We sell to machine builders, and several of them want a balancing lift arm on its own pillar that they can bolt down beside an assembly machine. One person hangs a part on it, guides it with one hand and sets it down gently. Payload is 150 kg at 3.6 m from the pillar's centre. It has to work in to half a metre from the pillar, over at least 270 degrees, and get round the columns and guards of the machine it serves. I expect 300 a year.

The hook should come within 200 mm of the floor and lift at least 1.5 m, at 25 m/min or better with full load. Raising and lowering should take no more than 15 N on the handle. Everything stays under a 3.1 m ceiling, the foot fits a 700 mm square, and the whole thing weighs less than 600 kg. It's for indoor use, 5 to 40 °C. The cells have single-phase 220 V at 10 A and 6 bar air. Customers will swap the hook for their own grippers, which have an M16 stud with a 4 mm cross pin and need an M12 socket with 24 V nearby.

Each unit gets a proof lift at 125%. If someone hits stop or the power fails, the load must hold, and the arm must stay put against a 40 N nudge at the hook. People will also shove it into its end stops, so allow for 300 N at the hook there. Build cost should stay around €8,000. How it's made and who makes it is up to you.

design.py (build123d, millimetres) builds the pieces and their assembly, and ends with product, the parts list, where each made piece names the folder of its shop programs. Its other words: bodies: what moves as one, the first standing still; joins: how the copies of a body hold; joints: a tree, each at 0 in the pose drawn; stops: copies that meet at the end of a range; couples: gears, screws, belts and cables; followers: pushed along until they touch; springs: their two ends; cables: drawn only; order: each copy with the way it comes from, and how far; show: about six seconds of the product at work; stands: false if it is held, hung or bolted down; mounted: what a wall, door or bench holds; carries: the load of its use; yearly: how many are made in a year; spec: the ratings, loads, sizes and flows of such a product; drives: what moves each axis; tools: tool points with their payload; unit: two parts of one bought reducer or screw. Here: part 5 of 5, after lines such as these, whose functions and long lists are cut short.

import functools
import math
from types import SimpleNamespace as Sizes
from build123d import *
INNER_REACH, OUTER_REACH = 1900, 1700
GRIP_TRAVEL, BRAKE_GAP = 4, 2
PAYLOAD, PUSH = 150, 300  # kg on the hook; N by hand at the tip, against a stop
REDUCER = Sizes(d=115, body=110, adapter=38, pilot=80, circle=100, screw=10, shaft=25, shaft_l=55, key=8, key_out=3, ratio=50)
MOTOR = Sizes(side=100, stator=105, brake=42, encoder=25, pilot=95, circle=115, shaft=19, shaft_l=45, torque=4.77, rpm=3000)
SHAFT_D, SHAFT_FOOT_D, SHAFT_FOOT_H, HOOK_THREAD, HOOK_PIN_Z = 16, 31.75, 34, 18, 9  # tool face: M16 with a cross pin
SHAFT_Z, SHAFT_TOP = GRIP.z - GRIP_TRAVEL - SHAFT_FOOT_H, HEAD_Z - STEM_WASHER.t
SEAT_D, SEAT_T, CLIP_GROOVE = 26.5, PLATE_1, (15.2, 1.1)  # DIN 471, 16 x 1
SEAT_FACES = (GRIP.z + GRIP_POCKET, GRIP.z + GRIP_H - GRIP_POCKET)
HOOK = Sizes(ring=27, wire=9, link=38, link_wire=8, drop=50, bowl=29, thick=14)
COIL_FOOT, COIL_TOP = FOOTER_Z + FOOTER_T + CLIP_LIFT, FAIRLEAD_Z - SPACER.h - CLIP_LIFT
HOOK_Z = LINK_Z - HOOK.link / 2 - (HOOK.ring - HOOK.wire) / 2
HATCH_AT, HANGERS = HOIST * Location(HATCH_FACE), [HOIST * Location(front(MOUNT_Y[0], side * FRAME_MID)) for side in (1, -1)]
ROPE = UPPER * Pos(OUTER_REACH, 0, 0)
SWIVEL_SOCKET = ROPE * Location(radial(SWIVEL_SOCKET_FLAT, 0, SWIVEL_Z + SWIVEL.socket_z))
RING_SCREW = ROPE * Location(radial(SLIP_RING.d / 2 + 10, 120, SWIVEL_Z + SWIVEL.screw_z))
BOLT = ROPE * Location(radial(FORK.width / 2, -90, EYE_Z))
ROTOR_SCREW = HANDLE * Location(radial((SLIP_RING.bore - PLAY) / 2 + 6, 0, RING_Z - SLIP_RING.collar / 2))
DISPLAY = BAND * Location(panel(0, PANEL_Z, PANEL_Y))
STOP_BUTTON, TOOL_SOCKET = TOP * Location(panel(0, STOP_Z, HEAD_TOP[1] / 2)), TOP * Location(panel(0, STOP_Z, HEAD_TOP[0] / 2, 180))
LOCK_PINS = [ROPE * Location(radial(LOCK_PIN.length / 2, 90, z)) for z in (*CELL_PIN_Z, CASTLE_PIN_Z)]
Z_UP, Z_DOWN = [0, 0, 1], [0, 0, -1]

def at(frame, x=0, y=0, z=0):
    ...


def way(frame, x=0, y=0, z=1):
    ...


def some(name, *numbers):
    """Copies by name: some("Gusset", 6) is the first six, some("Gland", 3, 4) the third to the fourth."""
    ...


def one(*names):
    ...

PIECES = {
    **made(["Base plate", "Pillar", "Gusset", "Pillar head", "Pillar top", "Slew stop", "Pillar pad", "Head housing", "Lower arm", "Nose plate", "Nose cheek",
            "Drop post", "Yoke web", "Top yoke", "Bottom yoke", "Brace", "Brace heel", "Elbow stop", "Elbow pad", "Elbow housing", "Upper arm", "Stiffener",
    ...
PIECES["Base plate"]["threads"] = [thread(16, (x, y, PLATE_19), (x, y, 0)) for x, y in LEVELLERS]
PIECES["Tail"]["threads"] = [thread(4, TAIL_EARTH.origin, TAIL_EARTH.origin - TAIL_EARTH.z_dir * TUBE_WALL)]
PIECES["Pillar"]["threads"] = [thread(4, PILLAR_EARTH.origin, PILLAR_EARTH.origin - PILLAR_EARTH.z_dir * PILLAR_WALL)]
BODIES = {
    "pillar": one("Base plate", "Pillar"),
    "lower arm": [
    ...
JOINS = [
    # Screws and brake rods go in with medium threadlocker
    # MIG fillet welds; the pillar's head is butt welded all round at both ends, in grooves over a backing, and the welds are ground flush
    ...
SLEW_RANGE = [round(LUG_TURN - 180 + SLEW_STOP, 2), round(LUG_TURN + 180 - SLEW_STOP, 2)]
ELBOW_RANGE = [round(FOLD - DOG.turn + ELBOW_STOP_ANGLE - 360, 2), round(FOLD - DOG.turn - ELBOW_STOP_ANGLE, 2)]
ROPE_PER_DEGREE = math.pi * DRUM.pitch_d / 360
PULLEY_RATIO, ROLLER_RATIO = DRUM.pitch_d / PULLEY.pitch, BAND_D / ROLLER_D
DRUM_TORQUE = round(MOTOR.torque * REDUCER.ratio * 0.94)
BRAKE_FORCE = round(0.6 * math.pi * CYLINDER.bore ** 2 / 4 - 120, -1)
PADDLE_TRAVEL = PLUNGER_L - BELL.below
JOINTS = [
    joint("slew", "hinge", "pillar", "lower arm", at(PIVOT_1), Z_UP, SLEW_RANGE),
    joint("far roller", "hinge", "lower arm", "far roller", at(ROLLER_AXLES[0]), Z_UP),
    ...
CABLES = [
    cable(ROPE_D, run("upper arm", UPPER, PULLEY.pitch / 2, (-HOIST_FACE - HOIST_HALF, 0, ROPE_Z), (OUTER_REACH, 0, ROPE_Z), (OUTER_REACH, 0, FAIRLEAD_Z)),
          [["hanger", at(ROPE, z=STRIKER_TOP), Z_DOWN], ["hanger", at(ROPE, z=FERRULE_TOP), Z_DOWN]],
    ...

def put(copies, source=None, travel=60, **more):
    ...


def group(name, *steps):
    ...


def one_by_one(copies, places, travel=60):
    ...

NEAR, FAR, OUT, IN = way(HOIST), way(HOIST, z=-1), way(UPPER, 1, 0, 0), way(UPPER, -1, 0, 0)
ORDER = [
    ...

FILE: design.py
    # The rope goes in stop first, through paddle, fairlead and guide; the stop is hooked in the drum through the hatch, and the motor winds it on.
    # The keyhole's screw goes in through a window of the bearing plate
    put("Wire rope-1", in_place="wound"), put("Keyhole screw-1", NEAR, 230), put("Hatch cover-1", way(HATCH_AT)), put(some("Hatch screw", 4), way(HATCH_AT)),
    put("@near cover", NEAR, 220), put("Cover screw-1", Z_UP), put("Cover screw-2", Z_DOWN),
    put(some("Keeper", 2), Z_UP), put("Keeper-3", Z_DOWN), put(some("Keeper screw", 6)[::2], NEAR), put(some("Keeper screw", 6)[1::2], FAR),
    group("grip", put("Grip-1"), put(["Grip bushing-1", "Reflector-1"], Z_DOWN), put(["Grip bushing-2", "Grip pin-1"], Z_UP), put("Magnet-1", Z_UP)),
    group("head band", put("Head band-1"), put(["Display-1", *some("Push button", 2)], way(DISPLAY)), put(some("Panel nut", 2), way(DISPLAY, z=-1), 25)),
    group("head top", put("Head top-1"), put(some("Insert", 4), Z_DOWN), put("Stop button-1", way(STOP_BUTTON)),
          put("Stop button nut-1", way(STOP_BUTTON, z=-1), 35), put("Socket-3", way(TOOL_SOCKET)), put("Panel nut-3", way(TOOL_SOCKET, z=-1), 20),
          put("Socket cap-1", way(TOOL_SOCKET))),
    group("head base", put("Head base-1"), put(one("Head core", "Pin bushing"), Z_UP), put("Hand sensor-1", Z_DOWN), put("Sensor nut-1", Z_UP)),
    group("swivel", put("Swivel housing-1"), put("Socket-2", way(SWIVEL_SOCKET))),
    # Shaft, washers, core, cell, stem and nut come as a numbered set that was drilled while tight: tightened again by their flats, they take the pins
    # at full preload. This is done before the head is shut; swivel, shells and board lift off over them for repair
    group("handle", put("Handle shaft-1"), put("Grip spring-1", Z_UP, 200), put("Spring seat-1", Z_UP, 180), put("Seat clip-1", Z_UP, 180), put("@grip", Z_UP, 200),
          put("Seat clip-2", Z_UP, 90), put("Spring seat-2", Z_UP, 90), put("Grip spring-2", Z_UP, 90), put("Stem washer-2", Z_UP), put("@head base", Z_UP),
          put("Load cell-1", Z_UP), put("Swivel stem-1", Z_UP), *one_by_one(some("Lock pin", 2), LOCK_PINS, 90),
          put("Handle board-1", Z_UP, 190), put(some("Handle board screw", 4), Z_UP), put(one("Slip ring stator", "Slip ring rotor"), Z_UP, 110),
          put("Rotor screw-1", way(ROTOR_SCREW)), put("@head band", Z_UP, 190), put("@head top", Z_UP, 140), put(some("Head screw", 4), Z_DOWN, 80),
          put("@swivel", Z_UP, 90), put("Stator screw-1", way(RING_SCREW)), put(one("Thrust seat", "Thrust race"), Z_UP), put("Stem washer-1", Z_UP),
          put("Stem nut-1", Z_UP), put("Lock pin-3", way(LOCK_PINS[2])), put("Swivel fork-1", Z_UP), put("Coil footer-1", Z_UP), put(some("Fork screw", 4), Z_UP),
          put(one("Hook eye", "Hook link", "Hook"), Z_DOWN), put("Hook pin-1", OUT),
          put("Rope eye-1", Z_UP), put("Shoulder bolt-1", way(BOLT), 70), put("Bolt nut-1", way(BOLT, z=-1)), put("Angled plug-1", way(SWIVEL_SOCKET)),
          put("Rope buffer-1", Z_UP), put("Striker cone-1", Z_UP)),
    put("@handle", NEAR, 300),
    put("Straight plug-1", Z_DOWN, 120), put("Coiled cable-1", in_place="threaded"), put("Cable clip-1", in_place="opened"), put("Clip screw-1", Z_UP, 20),
    put("Cable clip-2", in_place="opened"), put("Spacer-5", IN, 30), put("Top clip screw-1", Z_DOWN, 25),
]


def slewing(degrees):
    return {"slew": degrees, **{f"{side} roller": round(degrees * ROLLER_RATIO) for side in ("near", "far")}}


def hoisting(degrees):
    return {"drum": degrees, "pulley": round(degrees * PULLEY_RATIO)}


product = {
    "name": "Pillar-mounted folding jib with servo rope hoist, 150 kg",
    "yearly": 300,
    "pieces": PIECES,
    "bodies": BODIES,
    "joins": JOINS,
    "joints": JOINTS,
    "stops": [
        *[{"joint": "slew", "at": end, "between": [buffer, "Slew stop-1"]} for end, buffer in zip(SLEW_RANGE, some("Slew buffer", 2))],
        *[{"joint": "elbow", "at": end, "between": ["Stop dog-1", "Elbow buffer-1"]} for end in ELBOW_RANGE],
        {"joint": "slew brake", "at": 0, "between": ["Brake piston-1", "Brake cylinder-1"]},
        {"joint": "slew brake", "at": BRAKE_GAP, "between": ["Brake lining-1", "Slew disc-1"]},
        {"joint": "elbow brake", "at": 0, "between": ["Brake piston-2", "Brake cylinder-2"]},
        {"joint": "elbow brake", "at": BRAKE_GAP, "between": ["Brake lining-2", "Elbow disc-1"]},
        {"joint": "limit", "at": 0, "between": ["Limit plunger-1", "Limit sensor-1"]},
        {"joint": "limit", "at": PADDLE_TRAVEL, "between": ["Limit paddle-1", "Fairlead bush-1"]},
        {"joint": "grip", "at": GRIP_TRAVEL, "between": ["Grip-1", "Stem washer-2"]},
        {"joint": "grip", "at": -GRIP_TRAVEL, "between": ["Grip-1", "Handle shaft-1"]},
        *[{"joint": name, "at": 0, "between": [f"Spring seat-{k}", f"Seat clip-{k}"]} for k, name in ((1, "lower seat"), (2, "upper seat"))]],
    "followers": [{"joint": "limit", "between": ["Limit paddle-1", "Striker cone-1"], "toward": -1},
                  {"joint": "lower limit", "between": ["Lower limit lever-1", "Wire rope-1"], "toward": 1},
                  {"joint": "lower seat", "between": ["Spring seat-1", "Grip-1"], "toward": 1},
                  {"joint": "upper seat", "between": ["Spring seat-2", "Grip-1"], "toward": -1}],

    "couples": [
        {"follows": "rotor", "drive": "drum", "ratio": REDUCER.ratio, "between": ["Reducer input-1", "Reducer output-1"], "unit": True},
        {"follows": "lift", "drive": "drum", "ratio": ROPE_PER_DEGREE, "drum": "Drum-1"}],
    "drives": [  # both swings go by hand; the servo drive limits the peak to what the reducer bears
        {"joint": "drum", "by": ["Motor stator-1", "Motor rotor-1"], "rated": DRUM_TORQUE, "peak": 410, "speed": MOTOR.rpm * 6 / REDUCER.ratio, "brake": True},
        *[{"joint": name, "by": [f"Brake cylinder-{k}", f"Brake piston-{k}"], "rated": BRAKE_FORCE, "peak": BRAKE_FORCE, "speed": 20}
          for k, name in ((1, "slew brake"), (2, "elbow brake"))]],
    "tools": [{"on": "Hook-1", "at": at(ROPE, z=HOOK_Z - HOOK.drop - 18), "payload_kg": PAYLOAD}],
    "springs": [
        {"copy": "Grip spring-1", "from": ["handle", at(ROPE, z=SHAFT_Z + SHAFT_FOOT_H)], "to": ["lower seat", at(ROPE, z=SEAT_FACES[0] - SEAT_T)]},
        {"copy": "Grip spring-2", "from": ["upper seat", at(ROPE, z=SEAT_FACES[1] + SEAT_T)], "to": ["handle", at(ROPE, z=SHAFT_TOP)]},
        {"copy": "Coiled cable-1", "from": ["hanger", at(ROPE, z=COIL_FOOT)], "to": ["upper arm", at(ROPE, z=COIL_TOP)]}],
    "cables": CABLES,
    "order": ORDER,
    "show": [
        {"move": {"elbow": -75, **slewing(25)}, "seconds": 1.8},
        {"move": {**hoisting(680), "grip": -GRIP_TRAVEL, "swivel": 90}, "seconds": 1.9},
        {"move": {**hoisting(-30), "grip": GRIP_TRAVEL}, "seconds": 2},
        {"move": {"elbow": -190, **slewing(70), "grip": 0, "swivel": 180}, "seconds": 2},
        {"move": {**hoisting(400), "grip": -GRIP_TRAVEL, "slew brake": BRAKE_GAP, "elbow brake": BRAKE_GAP}, "seconds": 1.4}],
    "carries": [{"on": ["Hook-1"], "newtons": round(PAYLOAD * 9.81)}],
    "stands": False,
    "mounted": [*some("Anchor stud", 6), "Base plate-1"],
    "spec": {"grams": 520000,
             "volts": 220, "watts": 1600,
             "loads": [{"on": "Hook-1", "newtons": round(1.25 * PAYLOAD * 9.81), "way": Z_DOWN},  # the proof load
                       {"joint": "elbow", "newton_metres": PUSH * OUTER_REACH / 1000},
                       {"joint": "slew", "newton_metres": PUSH * (INNER_REACH + OUTER_REACH) / 1000}]},
}
